**Kick-off: heavy-lift coaxial multirotor, 50 kg class**

Our survey and film customers carry heavy sensors and cameras to sites without a runway. We will build them an electric heavy-lift coaxial multirotor drone with a three-axis camera gimbal. Plan for 40 a year.

**Lift**
- Payload 26 kg, gimbal and camera included.
- Ready to fly with batteries, gimbal and camera: at most 32 kg.
- At least 10 minutes of hover at full payload.
- Touchdown at up to 1 m/s; size the structure for 3 g.

**Size and handling**
- At most 3.2 m over the turning rotor tips.
- For transport, no item longer than 1.3 m. Crews have hand keys only.
- A damaged arm is changed in the field with the body shut. So are batteries.
- It must stand safely on a 15 degree slope.

**Payload and camera**
- Payloads clamp to STANAG 4694 rails: 21.2 mm wide, 5.35 mm slots at 10 mm pitch.
- The camera weighs 1.2 kg with its lens, is 112 mm wide and has two 1/4-20 sockets 25 mm apart.
- Pan 150 degrees each way, roll 25 each way, tilt from 10 up to straight down.
- The camera stays at least 300 mm off the ground in every position.

**Navigation and safety**
- Heading comes from two satellite antennas, at least 0.9 m apart, with open sky above.
- Someone standing beside the aircraft must be able to stop all rotors by hand.
- Two tether points on top, 500 N each, for first hovers.

**Environment**
- IP54, -20 to +45 °C.

Processes and suppliers are open.

The designer's answer:

## What 55 kg in the air asks for

The gimbal and camera weigh about 3.1 kg. At the brief's limits, take-off mass is 32 - 3.1 + 26 = 55 kg. I size the structure for twice the hover thrust.

- Hover thrust is 55 x 9.81 / 8 = 67 N a rotor, and 135 N at twice that.
- Each arm then lifts 270 N, 612 mm outside its joint: 165 N m.
- Landing at 3 g puts 55 x 9.81 x 3 / 4 = 405 N on each leg.
- The payload pulls 255 N on the rails, or 765 N at 3 g.

## Layout

| Choice | Taken | Alternative and why it loses |
|---|---|---|
| Rotors | Four arms, eight 1,016 mm propellers | Six arms fit in 3.2 m, but four more stators, magnet rings, propellers and controllers add 4 x 0.97 = 3.9 kg |
| Body | Two plates 64 mm apart | One plate of the same 3.2 mm total, 84 mm wide at an arm, would see 165 N m / 143 mm³ = 1,150 MPa |
| Legs | Leaning out 30 degrees | Vertical legs from the same sockets tip at about 10 degrees; these tip near 30, with the mass centre at arm height |
| Payload path | Two folded webs to the walls | A 200 mm strip of the 1.2 mm floor, spanning 528 mm, would see about 700 MPa at 1 g |
| Arm joint | Plug-in | A folding hinge still needs a separate plug outside the body before an arm can be changed |

The motor axes lie 900 mm from the centre. Neighbouring propellers clear each other by 257 mm, and the tips pass about 85 mm outside the arm sockets. The lower blades also clear the legs by about 80 mm.

## Rotors and supply

A 67 N rotor of this size needs 390 W ideally. I allow half that efficiency for a stacked pair: 790 W. At an estimated 1,950 rpm this is 3.9 N m, against 4.5 rated. The motors' top speed of 2,500 rpm gives about 1.6 times the hover thrust, for 6.4 N m against 10 peak. Each motor drives its propeller directly. Two 6901 bearings carry the shaft, with a distance sleeve between their inner rings, so clamping force bypasses the balls.

With a tenth lost in motors and controllers, hover at 55 kg draws about 160 A at 44.4 V. Four 9 Ah packs in parallel give 36 Ah x 0.8 / 160 A = 10.8 minutes. 11 Ah packs would give 13, but weigh 4 x 0.385 = 1.5 kg more. At 1.74 kg a pack, this asks for semi-solid cells. For seconds the supply may give 600 A, or 150 A a pack, which is their peak rating.

## An arm that comes off without opening the body

The arm is a 40 x 37 mm carbon tube. At twice the hover thrust it sees 161 N m / 1,683 mm³ = 96 MPa where it leaves its sleeve. The sleeve slides into a milled socket and brings its power plug with it. A fork squares the collar, and a coding pin refuses an arm of the wrong rotor hand.

Two M6 bolts draw four cones into countersinks that lie 0.25 mm too far out, so the cones wedge the collar home. At 2.5 N m a bolt I estimate 8 kN, and the joint would open at 8 kN x 23.9 mm = 191 N m, only 16% above the 165. So the crew's hand key is preset to 4 N m, and the joint opens at 8 x 4 / 2.5 x 23.9 = 306 N m.

At the tip, two slit collars hold the tube over an aluminium insert, between two motor plates. The speed controllers sit on the flanks, in the propeller wash.

## A thin box that stays dry

Arm bending becomes a push and pull of 165 / 0.0656 = 2.5 kN in the plates. The squeezed roof is 2 mm thick; the stretched floor is 1.2 mm. Aluminium takes self-clinching nuts, which carbon plate does not, but it is heavier.

Payload load goes from the rails through six posts into the webs, then through the walls to the arm sockets.

An unbroken foam ring seals the roof. Antenna cables leave through tunnels in the mast feet and enter by sealed jacks. Drain valves lie below the battery docks. EPDM and silicone suit the cold.

## Keeping the picture still

The gimbal clamps to the payload rails. Four gel mounts of 3 N/mm under roughly 3 kg give about 10 Hz, well below the rotors' 32 Hz in hover. Two catch posts hold it if a mount tears.

Each axis has a 0.8 N m motor. The arm and the camera slide 6 mm either way for balance. With 1 mm of error left, gravity asks for at most 3.1 x 9.81 x 0.001 = 0.03 N m, so nearly all the torque is free for wind and motion. Pins stop roll and tilt.

## Making 40 a year

No piece justifies a mould at this volume.

| Pieces | Material | Process |
|---|---|---|
| Hub plates, hatch, motor plates, tether eyes, tray, washers, gimbal plates | Aluminium 6061-T6 | Laser-cut flat |
| Walls, webs, battery deck, yoke, cradle | Aluminium 5052-H32 | Laser-cut and bent |
| Arm and leg sockets, tube clamps, rail claws, pan arm | 6061-T6 | Milled |
| Payload rails | 6061-T6 | Extruded section, sawn, slots milled |
| Root sleeves, tube inserts, motor bases and bells, distance sleeves, lock nuts, posts, spacers, pan post, idler, stub | 6061-T6 | Turned, some then milled |
| Shafts | Stainless 420 | Turned, hardened, ground |
| Lock cones, shaft retainers | Stainless 303 | Turned |
| Bay, docks, mast bases and elbows, caps, stop pedestal | PA12 | Powder printing |
| Gaskets, battery pads | Foam, EPDM | Laser-cut from sheet |
| Boards | FR4 | Four and six layers |

Bent sheet keeps one thickness and open corners. Powder printing allows the cable tunnels and hollow docks.

Bought: carbon tubes, propellers, motor sets, controllers, packs, bearings, connectors, avionics, camera and gimbal motors.

## Leads

Pack leads are 8 AWG and end in ring lugs on a heavy-copper board. Supply leads run inside the arms. The gimbal's lead passes a slip ring and the hollow roll motor. The camera's 4 mm lead loops freely; I estimate its tightest bend at 17 mm.

## Assembly and service

1. Bolt the sockets to the floor, then fit walls, webs and posts.
2. Feed the arm receptacles' leads in; fit boards, avionics, bay and rails.
3. Close the roof; add eyes, hatch, deck, masts and gimbal.
4. Fit legs, arms, propellers and packs.

The 106 x 334 mm hatch opening lets the 102 x 82 mm power board lift out. Packs are strapped on top and unplugged by hand.

## Check against the brief

| Target | Verdict |
|---|---|
| 32 kg ready to fly | Missed. With 9 Ah packs the pieces add up to about 31.8 kg. The leads come on top: 13 m at 62 g/m and 4.5 m at 100 g/m for power, and 0.3 kg of thinner ones, or 1.6 kg. At 33.4 kg, 1.4 still has to come out, and the stop rod's mass with it |
| 26 kg payload | To be tested. Take-off would be 56.3 kg, which raises the arm joint to 169 N m against 306 |
| 10 min hover | To be tested; 10.8 estimated at 55 kg, and 36 Ah x 0.8 / 166 A = 10.4 at 56.3 kg. Both are for air at 15 °C; at +45 it is thinner and takes about 5% more power, which leaves 9.9 at 56.3 kg, so the excess mass must come out first |
| 3.2 m over tips | Met: 2.82 m |
| 1.3 m items | Met: 1.19 m, an arm with its propellers turned along it |
| Hand keys; arms and batteries changed with the body shut | Met: an arm has two M6 bolts outside the body and a plug that parts as the arm is drawn out, and packs have straps and plugs. The key preset to 4 N m must be supplied with the aircraft |
| 15 degree slope | Met: about 30, standing still |
| 1 m/s, 3 g | To be tested: at 56.3 kg, 177 N m gives 225 MPa in a leg at its liner's end, and a landing on two legs doubles that. The tube's bending strength has to be set against it before release |
| STANAG 4694 rails, camera sockets | Met: rails 21.2 mm wide with 5.35 mm slots at 10 mm pitch; the cradle is 130 mm wide inside and its slot takes both screws, 25 mm apart |
| Pan, roll, tilt | Met: from straight ahead, pan 150 one way and 190 the other; roll 32 each way; tilt 12 up to 92 down |
| Camera 300 mm off the ground | Met: 390 mm at the lowest lens position |
| Antennas 0.9 m apart | Met: 1.08 m, above rotors and packs |
| Stop by hand | Missed while the rotors turn: the button on the roof can only be reached through a 257 mm gap between propellers. They must then be stopped by radio. A removable rod through that gap must press the button from beyond the tips, so that losing it cannot cut thrust; that it neither meets a blade nor trips the button in the wash has to be tested |
| Tethers, 500 N | To be tested: about 60 MPa in the eye, but a side pull also bends the thin roof and adds up to 4.4 kN to the M6 bolt |
| IP54, -20 to +45 °C | To be tested: dust and spray on the closed aircraft, and what the packs still give at -20 °C |

Trade-offs I accept, except where a change is named:
- Aluminium hub plates are the next place to recover mass. Carbon of the same thickness would save 1.83 x (1 - 1.55 / 2.7) = 0.8 kg, but needs another fastening than self-clinching nuts; the rest has to be found elsewhere.
- The arm joint depends on bolt torque. Its countersinks have to be tested at the 12.8 kN that 4 N m gives.
- The legs have no damper; their flex is the spring. Stopping from 1 m/s at 3 g takes at least 1² / (3 x 9.81) = 0.034 m of it, even with the rotors carrying the weight. This stays open: the tubes' stiffness has to be shown to allow it, or the feet need dampers.
- There is no contactor or arm fuse, since either could cut thrust in flight. Pulling the battery plugs isolates the aircraft. But a shorted controller could draw the packs' 600 A, burn its arm and starve the other rotors, so each controller has its own 100 A fuse behind its supply socket. That it carries the 75 A peak and blows only on a short, before the packs' own protection cuts off every rotor, has to be tested.

Open points, not yet in the model that follows:
- The stop rod holds up its release. Its hinge has to be worked out, and a stiffness that keeps it from swinging at the rotors' 32 Hz.
- So do lighter hub plates and the other savings, until pieces and leads together add up to 32 kg.

design.py (build123d, millimetres) builds the pieces and their assembly, and ends with product, the parts list, where each made piece names the folder of its shop programs. Its other words: bodies: what moves as one, the first standing still; joins: how the copies of a body hold; joints: a tree, each at 0 in the pose drawn; stops: copies that meet at the end of a range; cables: drawn only; order: each copy with the way it comes from, and how far; show: about six seconds of the product at work; carries: the load of its use; yearly: how many are made in a year; spec: the ratings, loads, sizes and flows of such a product; drives: what moves each axis; tools: tool points with their payload; balances: it walks, flies, swims or balances. Part 1 of 4:

FILE: design.py
"""Heavy-lift X8 multirotor of the 50 kg class, with a three-axis camera gimbal. The lamp wall faces -y."""
import math
from functools import cache

from build123d import *


# ---------------------------------------------------------------- standard sizes
PITCH = {3: 0.5, 4: 0.7, 5: 0.8, 6: 1.0, 8: 1.25}
CLEAR = {3: 3.4, 4: 4.5, 5: 5.5, 6: 6.6}
CLINCH_HOLE = 4.2  # M3 self-clinching nuts and standoffs
BEARING_BORE, BEARING_D, BEARING_W, BEARING_SPLIT = 12, 24, 6, 15.8  # 6901
BEARING_SEAT, JOURNAL = BEARING_D - 0.01, BEARING_BORE + 0.005  # M7 and k5
GLUE = 0.2  # on the diameter of a bonded seat
LEAD_IN, EDGE = 0.5, 0.3  # chamfers of seats and of plain edges
PIN_PRESS = 0.02  # a reamed hole grips a dowel

# ---------------------------------------------------------------- hub
HUB_FLAT = 267.5  # centre to each side of the octagon
HUB_ROOM = 64  # between the plates
SKIN, ROOF_T = 1.2, 2
HUB_FACE, HUB_TOP = HUB_ROOM / 2 + SKIN, HUB_ROOM / 2 + ROOF_T
HUB_CORNER = 10
WALL_FLAT, WALL_BEND = 265, 6  # outer face and inner bend radius
WALL_END, WALL_SCREW_Y, WALL_SCREW_Z, WALL_THREAD = 32.2, 38, 25, 8  # from an arm's axis; each end laps behind a socket's nose
TAB_W, TAB_H, TAB_PLAY = 20, 1.1, 0.25
FACE_TAB, WING_TAB = 55, 75
WEB_X, WEB_L = 80, 2 * (WALL_FLAT - SKIN) - GLUE  # shear webs
WEB_WINDOW_H, WEB_WINDOWS = 44, ((0, 90), (112, 56), (174, 36), (226, 36))  # middle and length
WEB_FLANGE, WEB_BEND, WEB_NOTCH = 8, 1.5, (10, 6)  # the folded edges end short of the roof's seal
WEB_LUG, WEB_LUG_ROOT, WEB_LUG_TIP = 17, 48, 24  # the flanges widen to take each rail post between them
WEB_END_FLANGE, RIVET_AT, RIVET_Z = 16, 9, 17  # from a web's outer face and its middle
RIVET_D, RIVET_HOLE, RIVET_HEAD, RIVET_GRIP = 3, 3.1, (5.25, 1.8), 2 * SKIN + GLUE / 2
STANDOFF_D, STANDOFF_THREAD = 8, 13
RAIL_POST_L, RAIL_POST_THREAD, RAIL_BOLT = HUB_ROOM - 2 * SKIN, 17, 80
CORNER_POST_R = 275
HATCH_Y, HATCH_W, HATCH_L, HATCH_LAP = 53, 106, 334, 12  # the opening under the battery deck
HATCH_PITCH, HATCH_SIDE_SCREWS, HATCH_END_PITCH = 62, 6, 48
GASKET_T, GASKET_GAP = 1.5, 1.25  # free and squeezed
FOAM_T, FOAM_GAP, FOAM_W = 3, 2, 6  # seals of roof, hatch, bay and battery sockets: free, squeezed, and the width of the roof's
WALL_H = HUB_ROOM - FOAM_GAP
LAMP_Z, LAMP_D, BUTTON_Z, BUTTON_D = 14, 10, -10, 19
CLIP_X, CLIP_Z = 38, 22
STOP_AT, STOP_D, STOP_COLLAR, STOP_HEAD, STOP_RISE, STOP_DEEP, STOP_PANEL = (-45, -228), 16, (20, 5), (30, 14), 27, 28, 2
PEDESTAL_D, PEDESTAL_H = 32, 25
PEDESTAL_BORE, PEDESTAL_SPIGOT = 24, 28
VENT_AT, STUD_D = (0, -232), 8  # breather
DRAIN_D = 6  # a valve in the floor under each battery dock
BAY_HOLE_AT, BAY_HOLE_D = (0, 228), 20
EYE_T, EYE_D, EYE_BORE, EYE_STEM, EYE_Z = 12, 32, 20, 12, 43
EYE_FOOT, EYE_FLARE, EYE_THREAD, EYE_POST_D, EYE_BOLT = (20, 8), 18, 15, 12, 80  # an M6 bolt runs through the hub into each eye
EYE_PIN, EYE_PIN_AT = (3, 8), 7  # keeps the eye from turning
BEACON_AT, BEACON_D, BEACON_FOOT, BEACON_H, LAMP_TAIL = (62, -235), 20, 3, 12, 18
SERVICE_AT, SERVICE_D, SERVICE_H, SERVICE_CAP = (122, -198), 22, 20, (25, 28)

# ---------------------------------------------------------------- arms
ARM_R, ARM_D, ARM_BORE = 900, 40, 37
SOCKET_BACK, SOCKET_NOSE, SOCKET_FRONT, SOCKET_TIP = 220, WALL_FLAT, 288, 307  # from the hub's centre
SOCKET_W, SOCKET_CORNER = 84, 8
SOCKET_BORE, SOCKET_WALL = 45, 3
SOCKET_FLANGE_W, SOCKET_FLANGE_T, SOCKET_COVE = 64, 7, 6.5
SOCKET_WINDOW, SOCKET_WINDOW_R = (34, 28), 246
SOCKET_SCREW_R, SOCKET_SCREW_Y = (227, 255), 26
SOCKET_POCKET_Y, SOCKET_POCKET_W, SOCKET_POCKET_H, SOCKET_POCKET_DEPTH = 33, 14, 46, 21
SOCKET_RECESS_R, SOCKET_RECESS, SOCKET_RECESS_DEPTH = 279, (46, 14), 6
FORK_GAP, LOCK_R, LOCK_Y, LOCK_L = 48, 296, 27, 70
LOCK_GUIDE, LOCK_PLAY, LOCK_ANGLE, LOCK_TIP = 12, 0.1, 60, 7.6  # a cone slides in each cheek of the fork
LOCK_HOLE, LOCK_SINK, LOCK_DRAW = 7, 11.5, 0.25  # the collar's countersinks lie so much farther out than the cones, which so draw it home
LOCK_CONE_L, LOCK_CONE_BORE, LOCK_NUT_L, LOCK_NUT_HEAD, LOCK_THREAD = 12.5, 6.4, 23, (24, 5), 18
FORK_NOTCH, FORK_NOTCH_W = 17, 30
FORK_LEAD, FORK_LEAD_ANGLE = 3.5, 30  # turns a rolled arm square as it goes in
REBATE_R, REBATE_W = HUB_FLAT - FOAM_W / 2, FOAM_W + 0.5  # takes the roof's seal across a socket
CODE_PIN, CODE_AT, CODE_SEAT, CODE_HOLE = (4, 20), 19.5, 8, 4.5  # keeps out an arm whose rotors have the other hand
RECEPTACLE_SEAT, RECEPTACLE_WAY, RECEPTACLE_SCREW_Y = 5, (42, 22), 16.5  # the floor of a socket's bore, its opening and its screws
RECEPTACLE_FLANGE, RECEPTACLE_L, RECEPTACLE_SUNK = 4.5, 15, 0.2
SLEEVE_L, SLEEVE_PLAY, COLLAR_W, COLLAR_T, COLLAR_CORNER, FORK_PLAY = 58, 0.12, 70, 16, 2, 0.15  # the play leaves room for hard anodising
PLUG_D, PLUG_L, PLUG_LIP_D, TUBE_STOP = 34, 12, 30, 14  # the arm's plug and tube bear on the two sides of one lip
PLUG_SCREW_AT, PLUG_SCREW_ANGLE, PLUG_SCREW_SUNK, PLUG_THREAD = 6, 110, 0.4, 6  # angle from the top of the arm
ROOT_PIN, ROOT_PIN_AT, ROOT_PIN_SUNK = (3, 6), 24, 0.3  # clocks the tube while its glue sets
SEAL_AT, SEAL_W, SEAL_ROOT = 38, 2.1, 42.6  # groove for an O-ring 42 x 1.5, in the socket's closed nose
ARM_START, ARM_END = SOCKET_FRONT - SLEEVE_L + TUBE_STOP, ARM_R + 66
INSERT_L, INSERT_BORE = 134, 35
CAP_T, CAP_SPIGOT = 2, 8
MOUNT_Z, MOUNT_T, MOUNT_L, MOUNT_W, MOUNT_PAD, MOUNT_HOLE = 32, 3, 132, 58, 68, 38  # motor plates
CLAMP_X, CLAMP_T = 50, 15  # inner face from the motor's axis
CLAMP_RING_D, CLAMP_NOTCH, CLAMP_COVE = 46, 34, 3.5
SLIT_W, SLIT_SAW_D = 1.5, 63
CLAMP_BOLT_X, CLAMP_BOLT_Y, LONG_BOLT = 60.5, 24.5, 70
CLOCK_PIN, CLOCK_HOLE = (3, 10), 3.1  # keeps the motors upright on the tube
ESC_L, ESC_H, ESC_T, ESC_FOOT, ESC_SCREW_X, ESC_SCREW_Z, ESC_THREAD = 116, 50, 27, 3, 54, 17, 7
SUPPLY_PLUG, PHASE_PLUG, SUPPLY_PLUG_Z, PHASE_PLUG_Z = (21, 10), (21, 8), -6, 6.5  # on a controller's outer end
ESC_PLUG_AT, ESC_PLUG_SUNK, ESC_PLUG_PROUD, ESC_PLUG_KEY, ESC_PIN, ESC_PIN_PITCH = 14, 8, 6, 2, (4, 5), 7

# ---------------------------------------------------------------- motors, measured from the foot toward the propeller
MOTOR_D, FOOT_D, FOOT_H, CONE_TOP, BASE_H = 109, 68, 5, 16, 18
BASE_FLOOR, BASE_POCKET_D, MOTOR_PCD = 6, 66, 50
DRAIN_R0, DRAIN_R1, DRAIN_SPOKE = 17, 31, 12  # windows between the foot screws
VENT_R0, VENT_R1, VENT_SPOKE, VENT_CORNER, VENTS = 35, 52, 4, 3.5, 8
POST_SHOULDER_D, POST_D, POST_TOP, POST_BORE = 32, 30, 60, 22
POST_HOLLOW_D, POST_LAND = 26, 2  # between the bearings' shoulders
LOW_BEARING_Z = 6
STATOR_D, STATOR_Z, STATOR_H, COIL_END, SLOTS = 97, 30, 22, 5, 36
RING_D, RING_IRON, MAGNET_T, MAGNETS, RING_H = 106, 1.5, 2.5, 42, 24
RING_SEAT_D, RING_STOP_D = RING_D + GLUE / 2, RING_D - 0.8
BELL_Z, BELL_CEILING, BELL_TOP, BELL_EDGE = 19, 64.5, 67, 1.5
BELL_HUB_D, BELL_HUB_TOP = 44, 74
BELL_HUB_HOLE = 8  # between the propeller screws
BELL_BOSS_D, BELL_BOSS_Z = 22, POST_TOP + 1  # carries the shaft's seat down to the top bearing
BELL_WINDOW_R0, BELL_WINDOW_R1, BELL_SPOKE, BELL_WINDOW_CORNER, BELL_WINDOWS = 26, 50, 8, 5, 6
SHAFT_HEAD_D, SHAFT_HEAD_T, SHAFT_HEAD_SUNK, SHAFT_HEAD_SEAT_D = 16, 2, 0.2, 16.5
SHAFT_PRESS, SHAFT_THREAD, SHAFT_HOLLOW_D, SHAFT_HOLLOW = 0.03, 11, 7.5, 54
SHAFT_END = LOW_BEARING_Z + 0.3  # short of the retainer, which so clamps both inner rings
SHAFT_RELIEF_D, SHAFT_RELIEF_W = 11.6, 1  # run-out for the grinding wheel
PILOT_D, PILOT_H, PILOT_PLAY = 10, 8, 0.06
SPACER_D, DISTANCE_D, SPACER_BORE, SPACER_EDGE, RETAINER_T = 15.5, 14.5, 12.2, 0.2, 2
PROP_HUB_D, PROP_HUB_T, PROP_PCD, PROP_WASHER_T = 62, 14, 31.5, 3  # hub face of a 40 inch propeller
PROP_WASHER_BORE = 20
BLADE = (  # radius, chord, angle, thickness, rise
    (12, 54, 0, 13, 0), (35, 48, 3, 13, 0), (60, 48, 14, 12, 0), (90, 66, 22, 10.5, 2), (125, 88, 22, 9.5, 4),
    (165, 95, 18, 8.5, 4), (210, 91, 14.5, 7.5, 4), (260, 82, 12, 6.5, 4), (315, 71, 10, 5.5, 4), (370, 59, 8.5, 4.5, 4),
    (420, 47, 7.5, 3.6, 4), (460, 36, 7, 2.8, 5), (490, 24, 6.5, 2.2, 5), (508, 9, 6, 1.4, 5))
PROP_ANGLES = (-30, 105, 95, 27, 120, 25, -40, -30)  # upper and lower of each arm

# ---------------------------------------------------------------- legs
LEG_R, LEG_LEAN, LEG_D, LEG_BORE, LEG_L, LEG_SEAT = 237, 30, 28, 25, 968, 14
FOOT_R, FOOT_SLEEVE, FOOT_BORE = 16, 24, 27.2
LEG_BARREL_D, LEG_BARREL_END, LEG_SHOULDER, LEG_WEDGE_W, LEG_EAR_W, LEG_EAR_T = 36, 66, 25, 38, 66, 6
LEG_WEDGE_X, LEG_BOSS_X, LEG_BOSS_W, LEG_SCREW_Z, LEG_SCREW_L, LEG_WAY = 31, 24, 12, 57, 12, 25
LEG_SOCKET_BORE = LEG_D + 0.1
LEG_COVE = 8.5
LEG_SKIRT_D, LEG_MOUTH = 32, 98  # a thin, closed ring carries the seat on down the leg
LINER_BORE, LINER_L = 21, 115  # a second tube is bonded into the top of each leg
SNAP_Z, SNAP_D, SNAP_STAND, SNAP_SPRING = 34, 8, 5.5, (48, 10, 0.6)  # button that keeps a leg in when its screw is slack
SNAP_TUBE_HOLE, SNAP_SOCKET_HOLE, SNAP_DISH_D, SNAP_DISH = 8.3, 8.5, 16, 2.4  # the dish makes room for a thumb
ARM_Z = FOOT_R + (LEG_SEAT + LEG_L) * math.cos(math.radians(LEG_LEAN)) + HUB_FACE  # 900

# ---------------------------------------------------------------- masts and whips
MAST_X, MAST_LEAN, MAST_D, MAST_BORE, MAST_L, MAST_SEAT = 196, 45, 14, 12, 467, 10
MAST_FOOT, MAST_FOOT_X, MAST_FOOT_T, MAST_SCREWS = (46, 42), 5, 4, (32, 32)
MAST_BARREL_D, MAST_BARREL_L, MAST_WAY = 21, 46, 10.5  # the way passes an SMA plug
ELBOW_SEAT, ELBOW_NECK, ELBOW_TOP, ELBOW_LUG = 12, 44, 11, (13.5, 35)
ELBOW_BORE, ELBOW_SLIT = MAST_D + 0.3, 2
ANTENNA_D, ANTENNA_TOP_D, ANTENNA_H, ANTENNA_SEAM, ANTENNA_SCREW_Y = 54, 50, 85, 9, 19
ANTENNA_GLAND = (5, 3)  # its cable is moulded in
MAST_TUNNEL, MAST_TUNNEL_WALL = 4.5, 1.5  # lets the cable and the rain out of a mast's foot, over the roof
JACK_AT, JACK_BODY, JACK_Z, JACK_REACH = (214, 40), (12, 13), 8, 14  # the antenna's socket beside each mast
SMA_D, SMA_PITCH, SMA_THREAD, SMA_PLUG_L = 6.35, 25.4 / 36, 5, 20  # SMA, 1/4-36
WHIP_X, WHIP_Y, WHIP_LEAN, WHIP_D, WHIP_TIP_D, LONG_WHIP, SHORT_WHIP = 234, 56, 30, 14, 9, 228, 115

# ---------------------------------------------------------------- batteries
PACK_W, PACK_L, PACK_H, PACK_EDGE = 72, 240, 102, 8
PAIR_X = 90  # middle of each pair of packs
DECK_W, DECK_L, DECK_RISE, DECK_POST = 346, 246, 20, (135, 112)
DECK_LIP, DECK_LIP_CORNER, DECK_BEND = 25, 8, 1.5
DECK_SLOT, DECK_SLOT_PITCH = (64, 18), 76  # between the two pairs
STRAP_Y, STRAP_W, STRAP_T, STRAP_SLOT = 55, 25, 1.5, (4, 28)
PAD, PAD_T, END_PAD_Y = (140, 10), 5, 100  # under the straps and beside the lips
DOCK_Y, DOCK, DOCK_H, DOCK_CORNER, DOCK_PORTS = -152, (140, 40), 55, 7, (-PACK_W / 2, PACK_W / 2)
DOCK_WALL, DOCK_TOP, DOCK_SCREW_X, DOCK_SCREW_Y, DOCK_SCREW_L, DOCK_PILOT = 1.6, 2.5, (-58, 42), 13.5, 13, 2.3
DOCK_SLOT_X, DOCK_SLOT, GASKET_LIP = 55, (34, 26), 2.5  # the lip keeps the leads off the roof's edge
BATTERY_PLUG, BATTERY_PLUG_L = (36, 19), 28
POLE_D, POLE_X, SNOUT, SNOUT_KEY, SNOUT_H = 8, 8, (32, 15), 3, 18  # both poles of a pack share one keyed housing
POLE_SLEEVE_D, POLE_WELL_D, POLE_SUNK = 11.2, 11.5, 5  # a 12 mm finger stops short of a pin's tip
INLET_FLANGE, INLET_FLANGE_T, INLET_TAIL, INLET_TAIL_L, INLET_SCREW_X = (60, 26), 2.5, (32, 14), 14, 25
INLET_CUTOUT, INLET_GASKET, INLET_BOSS_D = (INLET_TAIL[0] + 0.6, INLET_TAIL[1] + 0.6), (42, 24), 7  # the bosses set the gasket's squeeze

# ---------------------------------------------------------------- bay and payload rails
BAY_W, BAY_L, BAY_Y, BAY_H, BAY_WALL, BAY_CORNER, BAY_EDGE = 176, 372, 76, 58, 1.6, 16, 6
BAY_RIM_T = 2
RAIL_X, RAIL_Y, RAIL_L, RAIL_POSTS = 70, 65, 320, (-80, 70, 210)
RAIL_H, RAIL_SLOT, RAIL_SLOT_DEPTH, RAIL_PITCH = 9.5, 5.35, 3, 10  # STANAG 4694
RAIL_HALF = ((8.1, 0), (10.6, 2.5), (10.6, 3.1), (7.8, 5.9), (7.8, RAIL_H))  # STANAG 4694, from the working face
RAIL_CBORE_D, RAIL_CBORE = 8, 4.5
RAIL_SPACER_D, RAIL_SPACER_BORE = 10, 5
RANGER_X, RANGER_Z, RANGER, RANGER_LENS = -48, 3, (44, 46, 32), (16, 10)  # on the bay's back wall, where the gimbal never passes under it
RANGER_SCREW_X, RANGER_SCREW_UP, RANGER_HOLE_AT, RANGER_HOLE_D = 14, 13, (-26, 192), 6
BAY_BACK = BAY_Y + BAY_L / 2
PORT_AT, PORT_D, PORT_FACE, PORT_TAIL = (0, 176), 16, 4, 15  # payload socket

# ---------------------------------------------------------------- avionics
VOLTS, PACK_AMPS = 44.4, 150  # peak
BOARD_POST, BOARD_CORNER = 10, 3
POWER_Y, POWER_BOARD, POWER_T, POWER_HOLES = -68, (102, 82), 2.4, (92, 72)  # it lifts straight out through the hatch
TERMINALS, TERMINAL_Y, TERMINAL_H = (11.5, 34.5), -91, 14  # M8, each for the ring lugs of two packs
ARM_TERMINAL_X, ARM_TERMINALS = 41, (-68, -45)  # plus and minus, each for the ring lugs of the two arms on its side
TERMINAL_W, TERMINAL_PINS, TERMINAL_PITCH, TERMINAL_HOLE = 16, 6, 2.54, 1.5  # pressed in, on a square grid of pins
FEEDS, FEED_Y, FUSE_Y = {"feed A": -10, "payload": 0, "feed B": 10}, -55, -71  # x of each fused outlet
AVIONICS_Y, AVIONICS_BOARD, AVIONICS_T, AVIONICS_HOLES = 146, (108, 132), 1.6, (98, 122)
SOCKETS = {  # harness sockets on the avionics board
    "feed A": (-39, -59), "pilot power A": (-27.5, -59), "pilot signal": (-10, -59), "pilot motors": (11.5, -59), "pilot power B": (27.5, -59), "feed B": (39, -59),
    "pilot stop": (0, -50),
    "battery 1": (-48, -49), "stop A1": (-48, -39), "stop A2": (-48, -29), "receiver 1": (-48, -16), "radio 1": (-48, 0), "arm 3": (-48, 15), "arm 2": (-48, 29), "lamp": (-48, 44),
    "battery 2": (48, -49), "stop B1": (48, -39), "stop B2": (48, -29), "receiver 2": (48, -16), "radio 2": (48, 0), "arm 4": (48, 15), "arm 1": (48, 29), "button": (48, 44),
    "computer": (-16, 60), "ranger": (16, 60), "beacon": (32, 60)}
PILOT_Y, TRAY, TRAY_MOUNTS = 21, (92, 90), (74, 72)
BUFFER_D, BUFFER_H, BUFFER_PLATE, BUFFER_STUD = 15, 15, 1.5, 10
PILOT_WAIST, GIMBAL_WAIST = 7, 12  # of the gel mounts: the autopilot floats at 13 Hz and the gimbal at 10, under the rotors' 20 to 42
PILOT, PILOT_SCREWS = (54, 86, 20), (44, 76)
RECEIVER_X, RECEIVER, RADIO_X, RADIO, UNIT_SCREW_Y = 116, (44, 68, 16), 180, (50, 76, 18), 28
COMPUTER_Y, COMPUTER, COMPUTER_SCREWS = -35, (90, 120, 30), (70, 100)

# ---------------------------------------------------------------- gimbal
GIMBAL_Y, GIMBAL_PAN, GIMBAL_TILT, GIMBAL_T = 70, -20, 50, 3
SHOE_MOUNTS, SHOE_EAR_W, SHOE_L, SHOE_WAIST = (180, 124), 16, 52, (88, 32)
SHOE_DOWEL_Y, DOWEL_D = 20, 5  # the dowels lie in the rails' slots
CATCH_X, CATCH_HOLE, CATCH_HEAD, CATCH_GAP, CATCH_THREAD = 31, 20, (24, 2), 6, 8  # posts that hold the gimbal if a gel mount tears
CATCH_L = BUFFER_H + GIMBAL_T + CATCH_GAP
CLAW_L, CLAW_H, CLAW_HEEL, CLAW_SCREW_X = 24, 9, 24, 17  # two face each other on each rail; x from the rail's middle
CLAW_GAP, CLAW_HEEL_W = 0.8, 3  # a claw stands on its heel alone, so that its screw draws the nose down
CLAW_NOSE = ((11, 2.65), (8.3, 5.35))  # lies on the upper flank of a STANAG 4694 rail
DRIVE_PCD, DRIVE_BORE, DRIVE_WAY, DRIVE_OUT = 34, 12, 14, 8  # the bores pass the plug of the gimbal's lead
PAN_MOTOR, AXIS_MOTOR = (50, 56), (64, 40)  # diameter and length
SLIP_RING_L = 24  # inside the pan motor
PAN_POST_D, PAN_POST_H, PAN_CHEEK, PAN_CBORE_D, PAN_CBORE = 46, 22, 10, 6, 6
PAN_BACK, TRIM = 36, 6  # the pan axis lies behind the tilt axis, over the centre of mass; the arm and the camera each slide so far either way
SLIDE_PLAY, SLIDE_SCREW_Y, SLIDE_THREAD, SLIDE_END, RELEASE_L = 0.1, 14, 13, 29, 8
PAN_SLOT_W, PAN_SLOT_DEPTH = 6.5, 18  # the slip ring's lead is laid in it before the post goes on
PAN_ARM_W, PAN_ARM_T, PAN_ARM_KNEE, PAN_ARM_BEND, PAN_ARM_DROP, PAN_ARM_TAIL = 36, 14, 95, 30, 160, 24
PAN_CHANNEL_W, PAN_CHANNEL_DEPTH, PAN_CHANNEL_START, PAN_CHANNEL_END = 10, 15, 70, 48
YOKE_T, YOKE_H, YOKE_BEND, YOKE_BACK, YOKE_EAR = 4, 44, 8, 132, (50, 60)
CRADLE_W, CRADLE_L, CRADLE_BEND = 136, 70, 3
YOKE_W = CRADLE_W + 2 * (AXIS_MOTOR[1] + YOKE_T)
IDLER_D, STUB_FLANGE, IDLER_GAP, IDLER_RECESS, IDLER_THREAD = 44, 5, 1, 2, 8
TILT_RANGE, TILT_PIN, TILT_GROOVE_W, TILT_GROOVE = (-12, 92), (3, 10), 4, 4.5  # down from level; a pin runs in a groove of the idler
ROLL_RANGE, ROLL_PIN, ROLL_PIN_Z, YOKE_STOP_W = 32, (6, 60), 37, 56  # a pin reaches over the roll motor to the yoke's edge
YOKE_STOP_Z = ROLL_PIN_Z * math.cos(math.radians(ROLL_RANGE)) - ROLL_PIN[0] / 2
CONTROLLER, CONTROLLER_Z, CONTROLLER_SCREW_Y = (38, 50, 34), 42, 17
GIMBAL_PLUG, GIMBAL_PLUG_AT, GIMBAL_PLUG_NOSE = (10, 20), 12, (7, 6)
CAMERA_OUTLET = (80, -14)  # at the front inner corner of the controller's top, toward the middle of the camera's swing
CAMERA_LOOP, CAMERA_LEAD_RISE, CAMERA_LEAD_BEND = (38, -64, 128), 50, 4.5  # the camera's lead bows forward, under the pan arm; its bends in diameters
CAMERA_W, CAMERA_BACK, CAMERA_FRONT, CAMERA_BASE, CAMERA_TOP, RECORDER_TOP = 112, 62, 40, 56, 50, 90
CAMERA_SHIFT, CAMERA_SOCKETS = 18, (-22, 3)  # set back to balance its lens on the tilt axis
LENS_D, LENS_L, HOOD_D, HOOD_L = 84, 62, 118, 44

LOW, HIGH = (Align.CENTER, Align.CENTER, Align.MIN), (Align.CENTER, Align.CENTER, Align.MAX)
UP, DOWN = (0, 0, 1), (0, 0, -1)


# ================================================================ patterns
def polar(r, angle):
    return r * math.cos(math.radians(angle)), r * math.sin(math.radians(angle))


def circle_of(pcd, count=4, start=45):
    return [polar(pcd / 2, start + 360 * k / count) for k in range(count)]


def corners(size, x=0, y=0):
    return [(x + sx * size[0] / 2, y + sy * size[1] / 2) for sx in (-1, 1) for sy in (-1, 1)]


def spun(point, angle):
    return tuple(Vector(point).rotate(Axis.Z, angle))[:2]


def facing(x, y, z, way=UP):
    """A place whose own +z points along way."""
    return Location(Plane((x, y, z), z_dir=way))


ARM_ANGLES = (45, 135, 225, 315)
SOCKET_SCREWS = [(r, s * SOCKET_SCREW_Y) for r in SOCKET_SCREW_R for s in (-1, 1)]
SOCKET_HOLES = [spun(p, a) for a in ARM_ANGLES for p in SOCKET_SCREWS]
EYES, CORNER_POSTS = circle_of(2 * CORNER_POST_R, 8, 247.5)[:2], circle_of(2 * CORNER_POST_R, 8, 247.5)[2:]
EYE_PINS = [(x, y + EYE_PIN_AT) for x, y in EYES]
DECK_POSTS = corners((2 * DECK_POST[0], 2 * DECK_POST[1]))
RAIL_POINTS = [(s * RAIL_X, y) for s in (-1, 1) for y in RAIL_POSTS]
POSTS = CORNER_POSTS + DECK_POSTS
WALL_TABS = [Pos(s * FACE_TAB, SKIN / 2 - WALL_FLAT) for s in (-1, 1)] + [Rot(0, 0, 45 * s) * Pos(-s * WING_TAB, SKIN / 2 - WALL_FLAT) for s in (-1, 1)]
HATCH_SCREWS = [(s * (HATCH_W + HATCH_LAP) / 2, HATCH_Y + (k - (HATCH_SIDE_SCREWS - 1) / 2) * HATCH_PITCH) for s in (-1, 1) for k in range(HATCH_SIDE_SCREWS)]
HATCH_SCREWS += corners((HATCH_END_PITCH, HATCH_L + HATCH_LAP), 0, HATCH_Y)
WALL_SCREWS = corners((2 * WALL_SCREW_Y, 2 * WALL_SCREW_Z))  # across and up from an arm's axis
RIVETS = corners((2 * (WEB_X + SKIN / 2 - RIVET_AT), 2 * RIVET_Z))  # along and up from a wall's middle
DOCK_SLOTS = [(-DOCK_SLOT_X, DOCK_Y), (DOCK_SLOT_X, DOCK_Y)]
JACKS = [(s * JACK_AT[0], s * JACK_AT[1]) for s in (1, -1)]
PILOT_MOUNTS = corners(TRAY_MOUNTS, 0, PILOT_Y)
MAST_HOLES = [p for s in (1, -1) for p in corners(MAST_SCREWS, s * (MAST_X + MAST_FOOT_X))]
DOCK_SCREWS = [(x, s * DOCK_SCREW_Y) for x in DOCK_SCREW_X for s in (-1, 1)]
DOCK_HOLES = [(s * (PAIR_X + x), DOCK_Y + y) for s in (-1, 1) for x, y in DOCK_SCREWS]
INLET_SCREWS = [(-INLET_SCREW_X, 0), (INLET_SCREW_X, 0)]
BOARD_HOLES = corners(POWER_HOLES, 0, POWER_Y) + corners(AVIONICS_HOLES, 0, AVIONICS_Y)
UNIT_HOLES = [(s * x, t * UNIT_SCREW_Y) for x in (RECEIVER_X, RADIO_X) for s in (-1, 1) for t in (-1, 1)]
WHIP_HOLES = [(s * WHIP_X, t * WHIP_Y) for t in (-1, 1) for s in (1, -1)]
CLAMP_BOLTS = corners((2 * CLAMP_BOLT_X, 2 * CLAMP_BOLT_Y))
ESC_SCREWS = corners((2 * ESC_SCREW_X, 2 * ESC_SCREW_Z))
RANGER_SCREWS = [(s * RANGER_SCREW_X, -RANGER_SCREW_UP) for s in (-1, 1)]
RANGER_SEAT = Pos(RANGER_X, BAY_BACK, RANGER_Z - BAY_H) * Rot(-90, 0, 0)
CLAW_SCREWS = [(s * RAIL_X + t * CLAW_SCREW_X, 0) for s in (-1, 1) for t in (-1, 1)]
SLIDE_SCREWS = [(0, -SLIDE_SCREW_Y), (0, SLIDE_SCREW_Y)]
CAMERA_SCREWS = [(0, y) for y in CAMERA_SOCKETS]
CONTROLLER_SCREWS = [(0, -CONTROLLER_SCREW_Y), (0, CONTROLLER_SCREW_Y)]
SHOE_DOWELS = [(s * RAIL_X, SHOE_DOWEL_Y) for s in (-1, 1)]
CATCHES = [(-CATCH_X, 0), (CATCH_X, 0)]
LOCKS = [(LOCK_R, -LOCK_Y), (LOCK_R, LOCK_Y)]
RAIL_SLOTS = [k * RAIL_PITCH - RAIL_Y for k in range(RAIL_POSTS[0] // RAIL_PITCH - 1, RAIL_POSTS[-1] // RAIL_PITCH + 2)]
ARM_LEADS = (((7, 2), 5), ((7, -5), 5), ((1, -10), 3))  # place in the tube and diameter: plus, minus, throttle and enable
ROLL_Y = YOKE_BACK + AXIS_MOTOR[1]  # back of the roll motor


# ================================================================ sketches and cutters
def outline(points, plane=Plane.XY):
    with BuildSketch(plane) as sketch:
        Polygon(*points, align=None)
    return sketch.sketch


def section(points):
    """Half the section of a turned piece, as (radius, z)."""
    return outline(points, Plane.XZ)


def bush(d, bore, z0, z1, edge=EDGE):
    """Section of a sleeve whose four edges are broken."""
    r, b = d / 2, bore / 2
    return section([(b + edge, z0), (r - edge, z0), (r, z0 + edge), (r, z1 - edge), (r - edge, z1), (b + edge, z1), (b, z1 - edge), (b, z0 + edge)])


def octagon(flat, radius):
    with BuildSketch() as sketch:
        RegularPolygon(flat, 8, major_radius=False, rotation=22.5)
        fillet(sketch.vertices(), radius)
    return sketch.sketch


def channel(width, height, thickness, bend, plane):
    """Section of a sheet bent to a U: outside sizes, the back's outer face on the plane's x axis."""
    with BuildSketch(plane) as sketch:
        with Locations((0, height)):
            RectangleRounded(width, 2 * height, bend + thickness)
            RectangleRounded(width - 2 * thickness, 2 * (height - thickness), bend, mode=Mode.SUBTRACT)
            Rectangle(2 * width, 2 * height, align=(Align.CENTER, Align.MIN), mode=Mode.SUBTRACT)
    return sketch.sketch


def windows(r0, r1, spoke, count, corner):
    """Cooling windows between spokes; one is centred on +x."""
    with BuildSketch() as sketch:
        Circle(r1)
        Circle(r0, mode=Mode.SUBTRACT)
        with PolarLocations(r1 / 2 + 5, count, 180 / count):
            Rectangle(r1, spoke, mode=Mode.SUBTRACT)
        fillet(sketch.vertices().filter_by(lambda v: abs(v.Y) > 0.01), corner)
    return sketch.sketch


def keyed(size, key, play=0):
    """Section of a plug: two corners are cut off, so that it enters one way only."""
    with BuildSketch() as face:
        Rectangle(size[0] + play, size[1] + play)
        chamfer(face.vertices().group_by(Axis.X)[-1], key)
        fillet(face.vertices(), 1)
    return face.sketch


def drilled_depth(d, thread):
    """Full diameter under a tapped hole: three pitches past the thread."""
    return thread + 3 * PITCH[d]


@cache
def tapped_hole(d, thread):
    """A blind tapped hole from z = 0 down, with the tap drill's point."""
    core, depth = (d - PITCH[d]) / 2, drilled_depth(d, thread)
    with BuildPart() as hole:
        revolve(section([(0, 0), (d / 2, 0), (d / 2, -thread), (core, -thread), (core, -depth), (0, -depth - 0.6 * core)]), Axis.Z)
    return hole.part


# ================================================================ hub
def hub_plate():
    """What floor and roof share: the octagon and the screw holes."""
    with BuildSketch() as plate:
        add(octagon(HUB_FLAT, HUB_CORNER))
        for d, points in ((5, SOCKET_HOLES), (4, POSTS + RAIL_POINTS), (6, EYES)):
            with Locations(*points):
                Circle(CLEAR[d] / 2, mode=Mode.SUBTRACT)
    return plate.sketch


def make_hub_floor():
    with BuildPart() as floor:
        extrude(hub_plate(), SKIN)
        with BuildSketch():
            with Locations(*[Rot(0, 0, 90 * k) * tab for k in range(4) for tab in WALL_TABS]):
                Rectangle(TAB_W + TAB_PLAY, SKIN + TAB_PLAY)
        extrude(amount=SKIN, mode=Mode.SUBTRACT)
        for d, points in ((CLINCH_HOLE, BOARD_HOLES), (CLEAR[4], PILOT_MOUNTS), (CLEAR[3], UNIT_HOLES), (DRAIN_D, DOCK_SLOTS),
                          (STUD_D + 0.3, WHIP_HOLES + [VENT_AT]), (BAY_HOLE_D, [BAY_HOLE_AT])):
            with Locations(*points):
                Hole(d / 2)
    return floor.part


def make_hub_roof():
    with BuildPart() as roof:
        extrude(hub_plate(), ROOF_T)
        with BuildSketch():
            with Locations((0, HATCH_Y)):
                RectangleRounded(HATCH_W, HATCH_L, 12)
            with Locations(*DOCK_SLOTS):
                RectangleRounded(*DOCK_SLOT, 4 + GASKET_LIP)
        extrude(amount=ROOF_T, mode=Mode.SUBTRACT)
        for d, points in ((CLINCH_HOLE, HATCH_SCREWS + MAST_HOLES), (CLEAR[3], DOCK_HOLES), (PEDESTAL_SPIGOT + 2 * GLUE, [STOP_AT]),
                          (EYE_PIN[0] + TAB_PLAY, EYE_PINS), (LAMP_D + 0.2, [BEACON_AT]), (PORT_D + 0.2, [SERVICE_AT]), (STUD_D + 0.3, JACKS)):
            with Locations(*points):
                Hole(d / 2)
    return roof.part


def make_roof_gasket():
    """Runs unbroken round the roof's edge, over the walls and through the sockets' rebates."""
    with BuildPart() as gasket:
        with BuildSketch():
            add(octagon(HUB_FLAT, HUB_CORNER))
            add(octagon(HUB_FLAT - FOAM_W, HUB_CORNER - FOAM_W), mode=Mode.SUBTRACT)
        extrude(amount=FOAM_T)
    return gasket.part


def hatch_outline(hole):
    with BuildSketch() as hatch:
        with Locations((0, HATCH_Y)):
            RectangleRounded(HATCH_W + 2 * HATCH_LAP, HATCH_L + 2 * HATCH_LAP, 12 + HATCH_LAP)
        with Locations(*HATCH_SCREWS):
            Circle(hole / 2, mode=Mode.SUBTRACT)
    return hatch.sketch


def make_hatch():
    """It is screwed down on threaded stops in the roof, which set the squeeze of its foam gasket."""
    with BuildPart() as hatch:
        extrude(hatch_outline(CLEAR[3]), SKIN)
    return hatch.part


def make_hatch_gasket():
    with BuildPart() as gasket:
        extrude(hatch_outline(CLINCH_HOLE + 2 * GLUE), FOAM_T)
        with BuildSketch():
            with Locations((0, HATCH_Y)):
                RectangleRounded(HATCH_W, HATCH_L, 12)
        extrude(amount=FOAM_T, mode=Mode.SUBTRACT)
    return gasket.part


def make_side_wall():
    """One side of the octagon and a wing toward each arm socket; its ends are screwed and bonded to the sockets, and it is sealed to the floor."""
    apex = -WALL_END * math.sqrt(2)
    with BuildPart() as wall:
        with BuildSketch(Plane.XY.offset(-HUB_ROOM / 2)):
            add(octagon(WALL_FLAT, WALL_BEND + SKIN))
            add(octagon(WALL_FLAT - SKIN, WALL_BEND), mode=Mode.SUBTRACT)
            add(outline([(0, apex), (-HUB_FLAT, apex - HUB_FLAT), (HUB_FLAT, apex - HUB_FLAT)]), mode=Mode.INTERSECT)
        extrude(amount=WALL_H)
        with Locations(*[tab * Pos(0, 0, -HUB_ROOM / 2) for tab in WALL_TABS]):
            Box(TAB_W, SKIN, 2 * TAB_H)
        with Locations(*[Rot(0, 0, 45 * s) * facing(-s * WALL_SCREW_Y, -WALL_FLAT, t * WALL_SCREW_Z, (0, -1, 0)) for s in (-1, 1) for t in (-1, 1)]):
            Hole(CLEAR[3] / 2, 2 * SKIN)
    return wall.part


BACK_WALL_HOLES = [(x, z, RIVET_HOLE) for x, z in RIVETS]
LAMP_WALL_HOLES = [*BACK_WALL_HOLES, (0, LAMP_Z, LAMP_D + 0.2), (0, BUTTON_Z, BUTTON_D + 0.2), (-CLIP_X, CLIP_Z, CLEAR[4]), (CLIP_X, CLIP_Z, CLEAR[4])]


def make_pierced_wall(openings):
    with BuildPart() as wall:
        add(make_side_wall())
        for x, z, d in openings:
            with Locations(facing(x, -WALL_FLAT, z, (0, -1, 0))):
                Hole(d / 2, 2 * SKIN)
    return wall.part


def make_lamp_wall():
    return make_pierced_wall(LAMP_WALL_HOLES)


def make_back_wall():
    return make_pierced_wall(BACK_WALL_HOLES)


WEB_FOLD_L, WEB_END_H, WEB_FOLD = WEB_L - 2 * WEB_NOTCH[0], HUB_ROOM - 2 * WEB_NOTCH[1], WEB_BEND + SKIN


def web_windows():
    with BuildSketch() as openings:
        for x, length in WEB_WINDOWS:
            with Locations((-x, 0), (x, 0)):
                RectangleRounded(length, WEB_WINDOW_H, 12)
    return openings.sketch


def web_flange():
    """A long flange past its bend, with a lug for each rail post; y counts from the web's outer face."""
    with BuildSketch() as flange:
        with Locations((0, WEB_FOLD)):
            Rectangle(WEB_FOLD_L, WEB_FLANGE - WEB_FOLD, align=(Align.CENTER, Align.MIN))
        for x in RAIL_POSTS:
            Polygon((x - WEB_LUG_ROOT / 2, WEB_FLANGE), (x + WEB_LUG_ROOT / 2, WEB_FLANGE), (x + WEB_LUG_TIP / 2, WEB_LUG), (x - WEB_LUG_TIP / 2, WEB_LUG), align=None)
        fillet(flange.vertices().filter_by(lambda v: abs(v.X) < WEB_FOLD_L / 2 - 1), 6)
        with Locations(*[(x, WEB_X + SKIN / 2 - RAIL_X) for x in RAIL_POSTS]):
            Circle(CLEAR[4] / 2, mode=Mode.SUBTRACT)
    return flange.sketch


def web_end_flange():
    """An end flange past its bend; y counts from the web's outer face."""
    with BuildSketch() as flange:
        with Locations((0, WEB_FOLD)):
            Rectangle(WEB_END_H, WEB_END_FLANGE - WEB_FOLD, align=(Align.CENTER, Align.MIN))
        fillet(flange.vertices().group_by(Axis.Y)[-1], 3)
        with Locations((-RIVET_Z, RIVET_AT), (RIVET_Z, RIVET_AT)):
            Circle(RIVET_HOLE / 2, mode=Mode.SUBTRACT)
    return flange.sketch


def make_shear_web():
    """A channel that leads the payload's weight from the rail posts, which stand between its flanges, to the walls, where its ends are riveted and bonded."""
    with BuildPart() as web:
        extrude(channel(HUB_ROOM, WEB_FOLD + 1, SKIN, WEB_BEND, Plane.YZ), WEB_FOLD_L / 2, both=True)
        extrude(channel(WEB_L, WEB_FOLD + 1, SKIN, WEB_BEND, Plane.XZ), WEB_END_H / 2, both=True)
        extrude(web_windows(), SKIN, mode=Mode.SUBTRACT)
        for s in (-1, 1):
            extrude(Plane.XZ.offset(s * HUB_ROOM / 2) * web_flange(), SKIN, dir=(0, s, 0))
            extrude(Plane.YZ.offset(s * WEB_L / 2) * web_end_flange(), SKIN, dir=(-s, 0, 0))
    return web.part


def make_post(length, thread):
    with BuildPart() as post:
        Cylinder(STANDOFF_D / 2, length, align=LOW)
        chamfer(post.edges().filter_by(GeomType.CIRCLE), EDGE)
        with Locations(facing(0, 0, length), facing(0, 0, 0, DOWN)):
            add(tapped_hole(4, thread), mode=Mode.SUBTRACT)
    return post.part


def make_standoff():
    return make_post(HUB_ROOM, STANDOFF_THREAD)


def make_rail_post():
    return make_post(RAIL_POST_L, RAIL_POST_THREAD)


def make_stop_pedestal():
    """Lifts the stop button to the height of the battery docks; its spigot is bonded in the roof."""
    r, s, b, under = PEDESTAL_D / 2, PEDESTAL_SPIGOT / 2, PEDESTAL_BORE / 2, PEDESTAL_H - STOP_PANEL
    with BuildPart() as pedestal:
        revolve(section([(b, -ROOF_T), (s, -ROOF_T), (s, 0), (r, 0), (r, PEDESTAL_H), (0, PEDESTAL_H), (0, under), (b, under)]), Axis.Z)
        fillet(pedestal.edges().sort_by(Axis.Z)[-1], 3)
        Hole(STOP_D / 2 + GLUE)
    return pedestal.part


def tether_eye_face():
    (foot, rise), stem = EYE_FOOT, EYE_STEM / 2
    half = [(foot / 2, 0), (foot / 2, rise), (stem, EYE_FLARE), (stem, EYE_Z)]
    with BuildSketch() as face:
        Polygon(*half, *[(-x, y) for x, y in reversed(half)], align=None)
        with Locations((0, EYE_Z)):
            Circle(EYE_D / 2)
        fillet(face.vertices().filter_by(lambda v: 1 < v.Y < EYE_Z - 1), 8)
        with Locations((0, EYE_Z)):
            Circle(EYE_BORE / 2, mode=Mode.SUBTRACT)
    return face.sketch


EYE_SOLE = [facing(x, 0, EYE_T / 2, (0, -1, 0)) for x in (0, EYE_PIN_AT)]  # its bolt and its pin


def make_tether_eye():
    with BuildPart() as eye:
        extrude(tether_eye_face(), EYE_T)
        with Locations(EYE_SOLE[0]):
            add(tapped_hole(6, EYE_THREAD), mode=Mode.SUBTRACT)
        with Locations(EYE_SOLE[1]):
            Hole((EYE_PIN[0] - PIN_PRESS) / 2, EYE_PIN[1] - ROOF_T)
    return eye.part


def make_eye_post():
    """Stands between the plates round an eye's bolt, and shares a side pull between them."""
    with BuildPart() as post:
        revolve(bush(EYE_POST_D, CLEAR[6], 0, HUB_ROOM), Axis.Z)
    return post.part


# ================================================================ arms
def socket_body():
    """Section of an arm socket between the plates: a ring between two flanges."""
    with BuildSketch() as body:
        Circle(SOCKET_BORE / 2 + SOCKET_WALL)
        with Locations((0, (HUB_ROOM - SOCKET_FLANGE_T) / 2), (0, (SOCKET_FLANGE_T - HUB_ROOM) / 2)):
            Rectangle(SOCKET_FLANGE_W, SOCKET_FLANGE_T)
        fillet(body.vertices().filter_by(lambda v: abs(v.X) < SOCKET_BORE / 4), SOCKET_COVE)
    return body.sketch


def socket_nose():
    """Plan of the part of an arm socket that stands out of the hub."""
    with BuildSketch() as nose:
        with Locations((SOCKET_NOSE, 0)):
            Rectangle(SOCKET_TIP - SOCKET_NOSE, SOCKET_W, align=(Align.MIN, Align.CENTER))
        fillet(nose.vertices().group_by(Axis.X)[-1], SOCKET_CORNER)
        with Locations((SOCKET_TIP, 0)):
            RectangleRounded(2 * FORK_NOTCH, FORK_NOTCH_W, 10, mode=Mode.SUBTRACT)
        fillet(nose.vertices().group_by(Axis.X)[-1].filter_by(lambda v: abs(v.Y) < FORK_NOTCH_W), 3)
    return nose.sketch


def socket_recess():
    with BuildSketch() as recess, Locations((SOCKET_RECESS_R, 0)):
        SlotOverall(*SOCKET_RECESS, rotation=90)
    return recess.sketch


def socket_window():
    with BuildSketch() as window, Locations((SOCKET_WINDOW_R, 0)):
        RectangleRounded(SOCKET_WINDOW[1], SOCKET_WINDOW[0], 12)
    return window.sketch

CODE_HOLES = {hand: facing(SOCKET_FRONT, hand * CODE_AT, CODE_AT, (1, 0, 0)) for hand in (1, -1)}
FORK_FLARE = FORK_LEAD * math.tan(math.radians(FORK_LEAD_ANGLE))
BORE_DEPTH = SOCKET_FRONT - SOCKET_BACK - RECEPTACLE_SEAT
RECEPTACLE_SCREWS = [(-RECEPTACLE_SCREW_Y, 0), (RECEPTACLE_SCREW_Y, 0)]  # across and up from an arm's axis
WALL_THREADS = [facing(SOCKET_NOSE, y, z, (-1, 0, 0)) for y, z in WALL_SCREWS]


def receptacle_way(play=0):
    with BuildSketch(Plane.YZ) as way:
        SlotOverall(RECEPTACLE_WAY[0] - play, RECEPTACLE_WAY[1] - play, rotation=90)
    return way.sketch


def make_arm_socket():
    """x runs out along the arm from the hub's centre. The bore guides the arm, the fork clocks its collar, and four cones draw the collar against the fork's floor."""
    with BuildPart() as socket:
        extrude(Plane.YZ.offset(SOCKET_BACK) * socket_body(), SOCKET_NOSE - SOCKET_BACK, dir=(1, 0, 0))
        extrude(socket_nose(), HUB_ROOM / 2, both=True)
        with Locations((SOCKET_FRONT, 0, 0)):
            Box(SOCKET_W, 2 * SOCKET_W, FORK_GAP, align=(Align.MIN, Align.CENTER, Align.CENTER), mode=Mode.SUBTRACT)
        mouth = [(SOCKET_TIP - FORK_LEAD, FORK_GAP / 2), (SOCKET_TIP, FORK_GAP / 2 + FORK_FLARE)]
        extrude(section([*mouth, *[(x, -z) for x, z in reversed(mouth)]]), SOCKET_W, both=True, mode=Mode.SUBTRACT)
        with Locations((REBATE_R, 0, HUB_ROOM / 2)):
            Box(REBATE_W, 2 * SOCKET_W, FOAM_GAP, align=HIGH, mode=Mode.SUBTRACT)
        with Locations(*CODE_HOLES.values()):
            Hole((CODE_PIN[0] - PIN_PRESS) / 2, CODE_SEAT)
        with BuildSketch(Plane.YZ.offset(SOCKET_NOSE)):
            with Locations((-SOCKET_POCKET_Y, 0), (SOCKET_POCKET_Y, 0)):
                SlotOverall(SOCKET_POCKET_H, SOCKET_POCKET_W, rotation=90)
        extrude(amount=SOCKET_POCKET_DEPTH, mode=Mode.SUBTRACT)
        for s in (-1, 1):
            extrude(Pos(0, 0, s * HUB_ROOM / 2) * socket_recess(), SOCKET_RECESS_DEPTH, dir=(0, 0, -s), mode=Mode.SUBTRACT)
        with Locations(facing(SOCKET_FRONT, 0, 0, (1, 0, 0))):
            CounterSinkHole(SOCKET_BORE / 2, SOCKET_BORE / 2 + 2 * LEAD_IN, counter_sink_angle=90, depth=BORE_DEPTH)
        extrude(Pos(SOCKET_BACK, 0, 0) * receptacle_way(), RECEPTACLE_SEAT, dir=(1, 0, 0), mode=Mode.SUBTRACT)
        extrude(socket_window(), HUB_ROOM / 2, both=True, mode=Mode.SUBTRACT)
        with Locations(*[facing(x, y, s * HUB_ROOM / 2, (0, 0, s)) for x, y in LOCKS for s in (-1, 1)]):
            CounterSinkHole(LOCK_GUIDE / 2, LOCK_GUIDE / 2 + LEAD_IN, HUB_ROOM / 2, 90)
        with Locations(*[(x, y, s * HUB_ROOM / 2) for x, y in SOCKET_SCREWS for s in (-1, 1)]):
            Hole(5 / 2, SOCKET_FLANGE_T + 3)
        with Locations(*[facing(SOCKET_BACK, y, z, (-1, 0, 0)) for y, z in RECEPTACLE_SCREWS]):
            Hole(3 / 2, RECEPTACLE_SEAT + 1)
        with Locations(*WALL_THREADS):
            add(tapped_hole(3, WALL_THREAD), mode=Mode.SUBTRACT)
    return socket.part


SLEEVE_R, SUNK_HEAD_D = (SOCKET_BORE - SLEEVE_PLAY) / 2, 6.72  # ISO 10642 M3
PLUG_WAYS = [polar(1, s * PLUG_SCREW_ANGLE) for s in (-1, 1)]  # up and across the arm
PLUG_SCREWS = [facing(-up * SLEEVE_R, y * SLEEVE_R, PLUG_SCREW_AT, (-up, y, 0)) for up, y in PLUG_WAYS]
ROOT_PIN_HOLE = facing(0, SLEEVE_R, ROOT_PIN_AT, (0, 1, 0))
COLLAR_FLAT = (FORK_GAP - FORK_PLAY) / 2
COLLAR_SINKS = [facing(t * COLLAR_FLAT, s * LOCK_Y, SLEEVE_L + LOCK_R + LOCK_DRAW - SOCKET_FRONT, (t, 0, 0)) for t in (-1, 1) for s in (-1, 1)]


def collar_outline():
    with BuildSketch() as collar:
        RectangleRounded(2 * COLLAR_FLAT, COLLAR_W, COLLAR_CORNER)
    return collar.sketch


def make_root_sleeve(hand):
    """z runs out along the arm from the sleeve's inner end, and -x is up. The hole in the collar matches the hand of the upper rotor."""
    r, top, seat, c = SLEEVE_R, SLEEVE_L + COLLAR_T, (ARM_D + GLUE) / 2, LEAD_IN
    with BuildPart() as sleeve:
        revolve(section([(PLUG_D / 2 + c, 0), (r - 2 * c, 0), (r, 2 * c), (r, SEAL_AT), (SEAL_ROOT / 2, SEAL_AT), (SEAL_ROOT / 2, SEAL_AT + SEAL_W),
                         (r, SEAL_AT + SEAL_W), (r, SLEEVE_L), (COLLAR_W, SLEEVE_L), (COLLAR_W, top),
                         (seat + c, top), (seat, top - c), (seat, TUBE_STOP), (PLUG_LIP_D / 2, TUBE_STOP), (PLUG_LIP_D / 2, PLUG_L), (PLUG_D / 2, PLUG_L),
                         (PLUG_D / 2, c)]), Axis.Z)
        extrude(collar_outline(), top, mode=Mode.INTERSECT)
        with Locations(*COLLAR_SINKS):
            CounterSinkHole(LOCK_HOLE / 2, LOCK_SINK / 2, COLLAR_FLAT + 1, LOCK_ANGLE)
        with Locations((-CODE_AT, hand * CODE_AT)):
            Hole(CODE_HOLE / 2)
        with Locations(*PLUG_SCREWS):
            CounterSinkHole(CLEAR[3] / 2, SUNK_HEAD_D / 2 + PLUG_SCREW_SUNK, r / 2, 90)
        with Locations(ROOT_PIN_HOLE):
            Hole(CLOCK_HOLE / 2, r / 2)
    return sleeve.part


def make_root_sleeve_ccw():
    return make_root_sleeve(1)


def make_root_sleeve_cw():
    return make_root_sleeve(-1)


LOCK_SLOPE, LOCK_CONE_R = math.tan(math.radians(LOCK_ANGLE / 2)), (LOCK_GUIDE - LOCK_PLAY) / 2
LOCK_NOSE = [(LOCK_TIP / 2, 0), (LOCK_CONE_R, (LOCK_CONE_R - LOCK_TIP / 2) / LOCK_SLOPE)]
LOCK_Z = COLLAR_FLAT - (LOCK_SINK / 2 - LOCK_DRAW - LOCK_TIP / 2) / LOCK_SLOPE  # the tip of a cone that bears on the inner flank of its countersink


def make_lock_cone():
    """Lies under a lock bolt's head; z = 0 is its tip. At 4 N m on both bolts the four cones press the collar home with 12.8 kN."""
    r, b = LOCK_CONE_R, LOCK_CONE_BORE / 2
    with BuildPart() as cone:
        revolve(section([(b, 0), *LOCK_NOSE, (r, LOCK_CONE_L - EDGE), (r - EDGE, LOCK_CONE_L), (b, LOCK_CONE_L)]), Axis.Z)
    return cone.part


def make_lock_nut():
    """The lower cone of a lock, with a knurled head; the tap drill goes through, so that it drains."""
    head, neck, c = LOCK_NUT_HEAD[0] / 2, LOCK_NUT_L - LOCK_NUT_HEAD[1], LEAD_IN
    with BuildPart() as nut:
        revolve(section([(0, 0), *LOCK_NOSE, (LOCK_CONE_R, neck), (head - c, neck), (head, neck + c), (head, LOCK_NUT_L - c), (head - c, LOCK_NUT_L), (0, LOCK_NUT_L)]), Axis.Z)
        Hole((6 - PITCH[6]) / 2)
        Cylinder(6 / 2, LOCK_THREAD, align=LOW, mode=Mode.SUBTRACT)
    return nut.part


def make_crush_insert():
    with BuildPart() as insert:
        revolve(bush(ARM_BORE - GLUE, INSERT_BORE, -INSERT_L, 0), Axis.Z)
    return insert.part


def make_arm_cap():
    """Closes the arm's tip; the controllers' wires are potted in its holes. x runs along the arm."""
    with BuildPart() as cap:
        with BuildSketch(Plane.YZ):
            Circle(ARM_D / 2)
        extrude(amount=CAP_T)
        fillet(cap.edges().sort_by(Axis.X)[-1], 1.2)
        with BuildSketch(Plane.YZ):
            Circle((INSERT_BORE - 2 * GLUE) / 2)
            Circle(INSERT_BORE / 2 - 2, mode=Mode.SUBTRACT)
        extrude(amount=-CAP_SPIGOT)
        chamfer(cap.edges().group_by(Axis.X)[0].sort_by(SortBy.RADIUS)[-1], LEAD_IN)
        for (y, z), d in ARM_LEADS:
            with Locations(facing(0, y, z, (1, 0, 0)), facing(0, -y, -z, (1, 0, 0))):
                Hole(d / 2 + 0.3)
    return cap.part


CLAMP_BOLT_AT, CLAMP_ESC_AT = CLAMP_BOLT_X - CLAMP_X, ESC_SCREW_X - CLAMP_X
CLAMP_THREADS = [facing(x, y, CLAMP_ESC_AT, (x, 0, 0)) for x, y in corners((MOUNT_W, 2 * ESC_SCREW_Z))]
CLAMP_H = 2 * (MOUNT_Z - MOUNT_T)
CLAMP_PIN = facing(-MOUNT_W / 2, 0, CLAMP_ESC_AT, (-1, 0, 0))  # opposite the slit, under a speed controller


def clamp_outline():
    with BuildSketch() as collar:
        Rectangle(MOUNT_W, CLAMP_H)
        Rectangle(CLAMP_NOTCH, CLAMP_H, mode=Mode.SUBTRACT)
        Circle(CLAMP_RING_D / 2)
        fillet(collar.vertices().filter_by(lambda v: 1 < abs(v.Y) < CLAMP_RING_D / 2), CLAMP_COVE)
        fillet(collar.vertices().filter_by(lambda v: abs(v.Y) > CLAMP_H / 2 - 0.1), 1)
    return collar.sketch


def make_tube_clamp():
    """Slit collar between the two motor plates; z runs along the arm, away from the motor."""
    with BuildPart() as clamp:
        extrude(clamp_outline(), CLAMP_T)
        with Locations((0, 0, CLAMP_T)):
            CounterSinkHole(ARM_D / 2, ARM_D / 2 + LEAD_IN, counter_sink_angle=90)
        Box(MOUNT_W, SLIT_W, CLAMP_T, align=(Align.MIN, Align.CENTER, Align.MIN), mode=Mode.SUBTRACT)
        with Locations(*[facing(s * CLAMP_BOLT_Y, 0, CLAMP_BOLT_AT, (0, 1, 0)) for s in (-1, 1)]):
            Hole(CLEAR[4] / 2)
        with Locations(CLAMP_PIN):
            Hole(CLOCK_HOLE / 2, MOUNT_W / 4)
        with Locations(*CLAMP_THREADS):
            add(tapped_hole(3, ESC_THREAD), mode=Mode.SUBTRACT)
    return clamp.part


def make_motor_plate():
    with BuildPart() as plate:
        with BuildSketch() as face:
            RectangleRounded(MOUNT_L, MOUNT_W, 4)
            Circle(MOUNT_PAD / 2)
            fillet(face.vertices().filter_by(lambda v: abs(v.X) < MOUNT_W / 2), 15)
            Circle(MOUNT_HOLE / 2, mode=Mode.SUBTRACT)
            with GridLocations(MOUNT_L, 0, 2, 1):
                RectangleRounded(MOUNT_L - 2 * CLAMP_X, CLAMP_NOTCH - 2, 4, mode=Mode.SUBTRACT)  # between a clamp's feet
        extrude(amount=MOUNT_T)
        with Locations(*CLAMP_BOLTS, *circle_of(MOTOR_PCD)):
            Hole(CLEAR[4] / 2)
    return plate.part


def make_tube(d, bore, length):
    with BuildPart() as tube:
        with BuildSketch():
            Circle(d / 2)
            Circle(bore / 2, mode=Mode.SUBTRACT)
        extrude(amount=length)
    return tube.part


def make_arm_tube():
    with BuildPart() as tube:
        add(make_tube(ARM_D, ARM_BORE, ARM_END - ARM_START))
        with Locations(*[facing(0, -s * ARM_D / 2, ARM_R - ARM_START + s * ESC_SCREW_X, (0, -s, 0)) for s in (-1, 1)],
                       facing(0, ARM_D / 2, ROOT_PIN_AT - TUBE_STOP, (0, 1, 0))):
            Hole(CLOCK_HOLE / 2, ARM_D / 4)
    return tube.part


ARM_CONTACTS = ((11, 8), (0, 8), (-10.5, 7))  # height and diameter: plus, minus, signals
PLUG_R = (PLUG_D - GLUE) / 2


def make_arm_plug():
    with BuildPart() as plug:
        with BuildSketch(Plane.YZ):
            Circle(PLUG_R)
        extrude(amount=PLUG_L)
        for z, d in ARM_CONTACTS:
            with Locations(facing(0, 0, z, (-1, 0, 0))):
                Cylinder(d / 2, 11, align=LOW)
        chamfer(plug.edges().group_by(Axis.X)[0], 1)
        with Locations(*[facing(PLUG_SCREW_AT, y * PLUG_R, up * PLUG_R, (0, y, up)) for up, y in PLUG_WAYS]):
            Hole(3 / 2, PLUG_THREAD)
    return plug.part
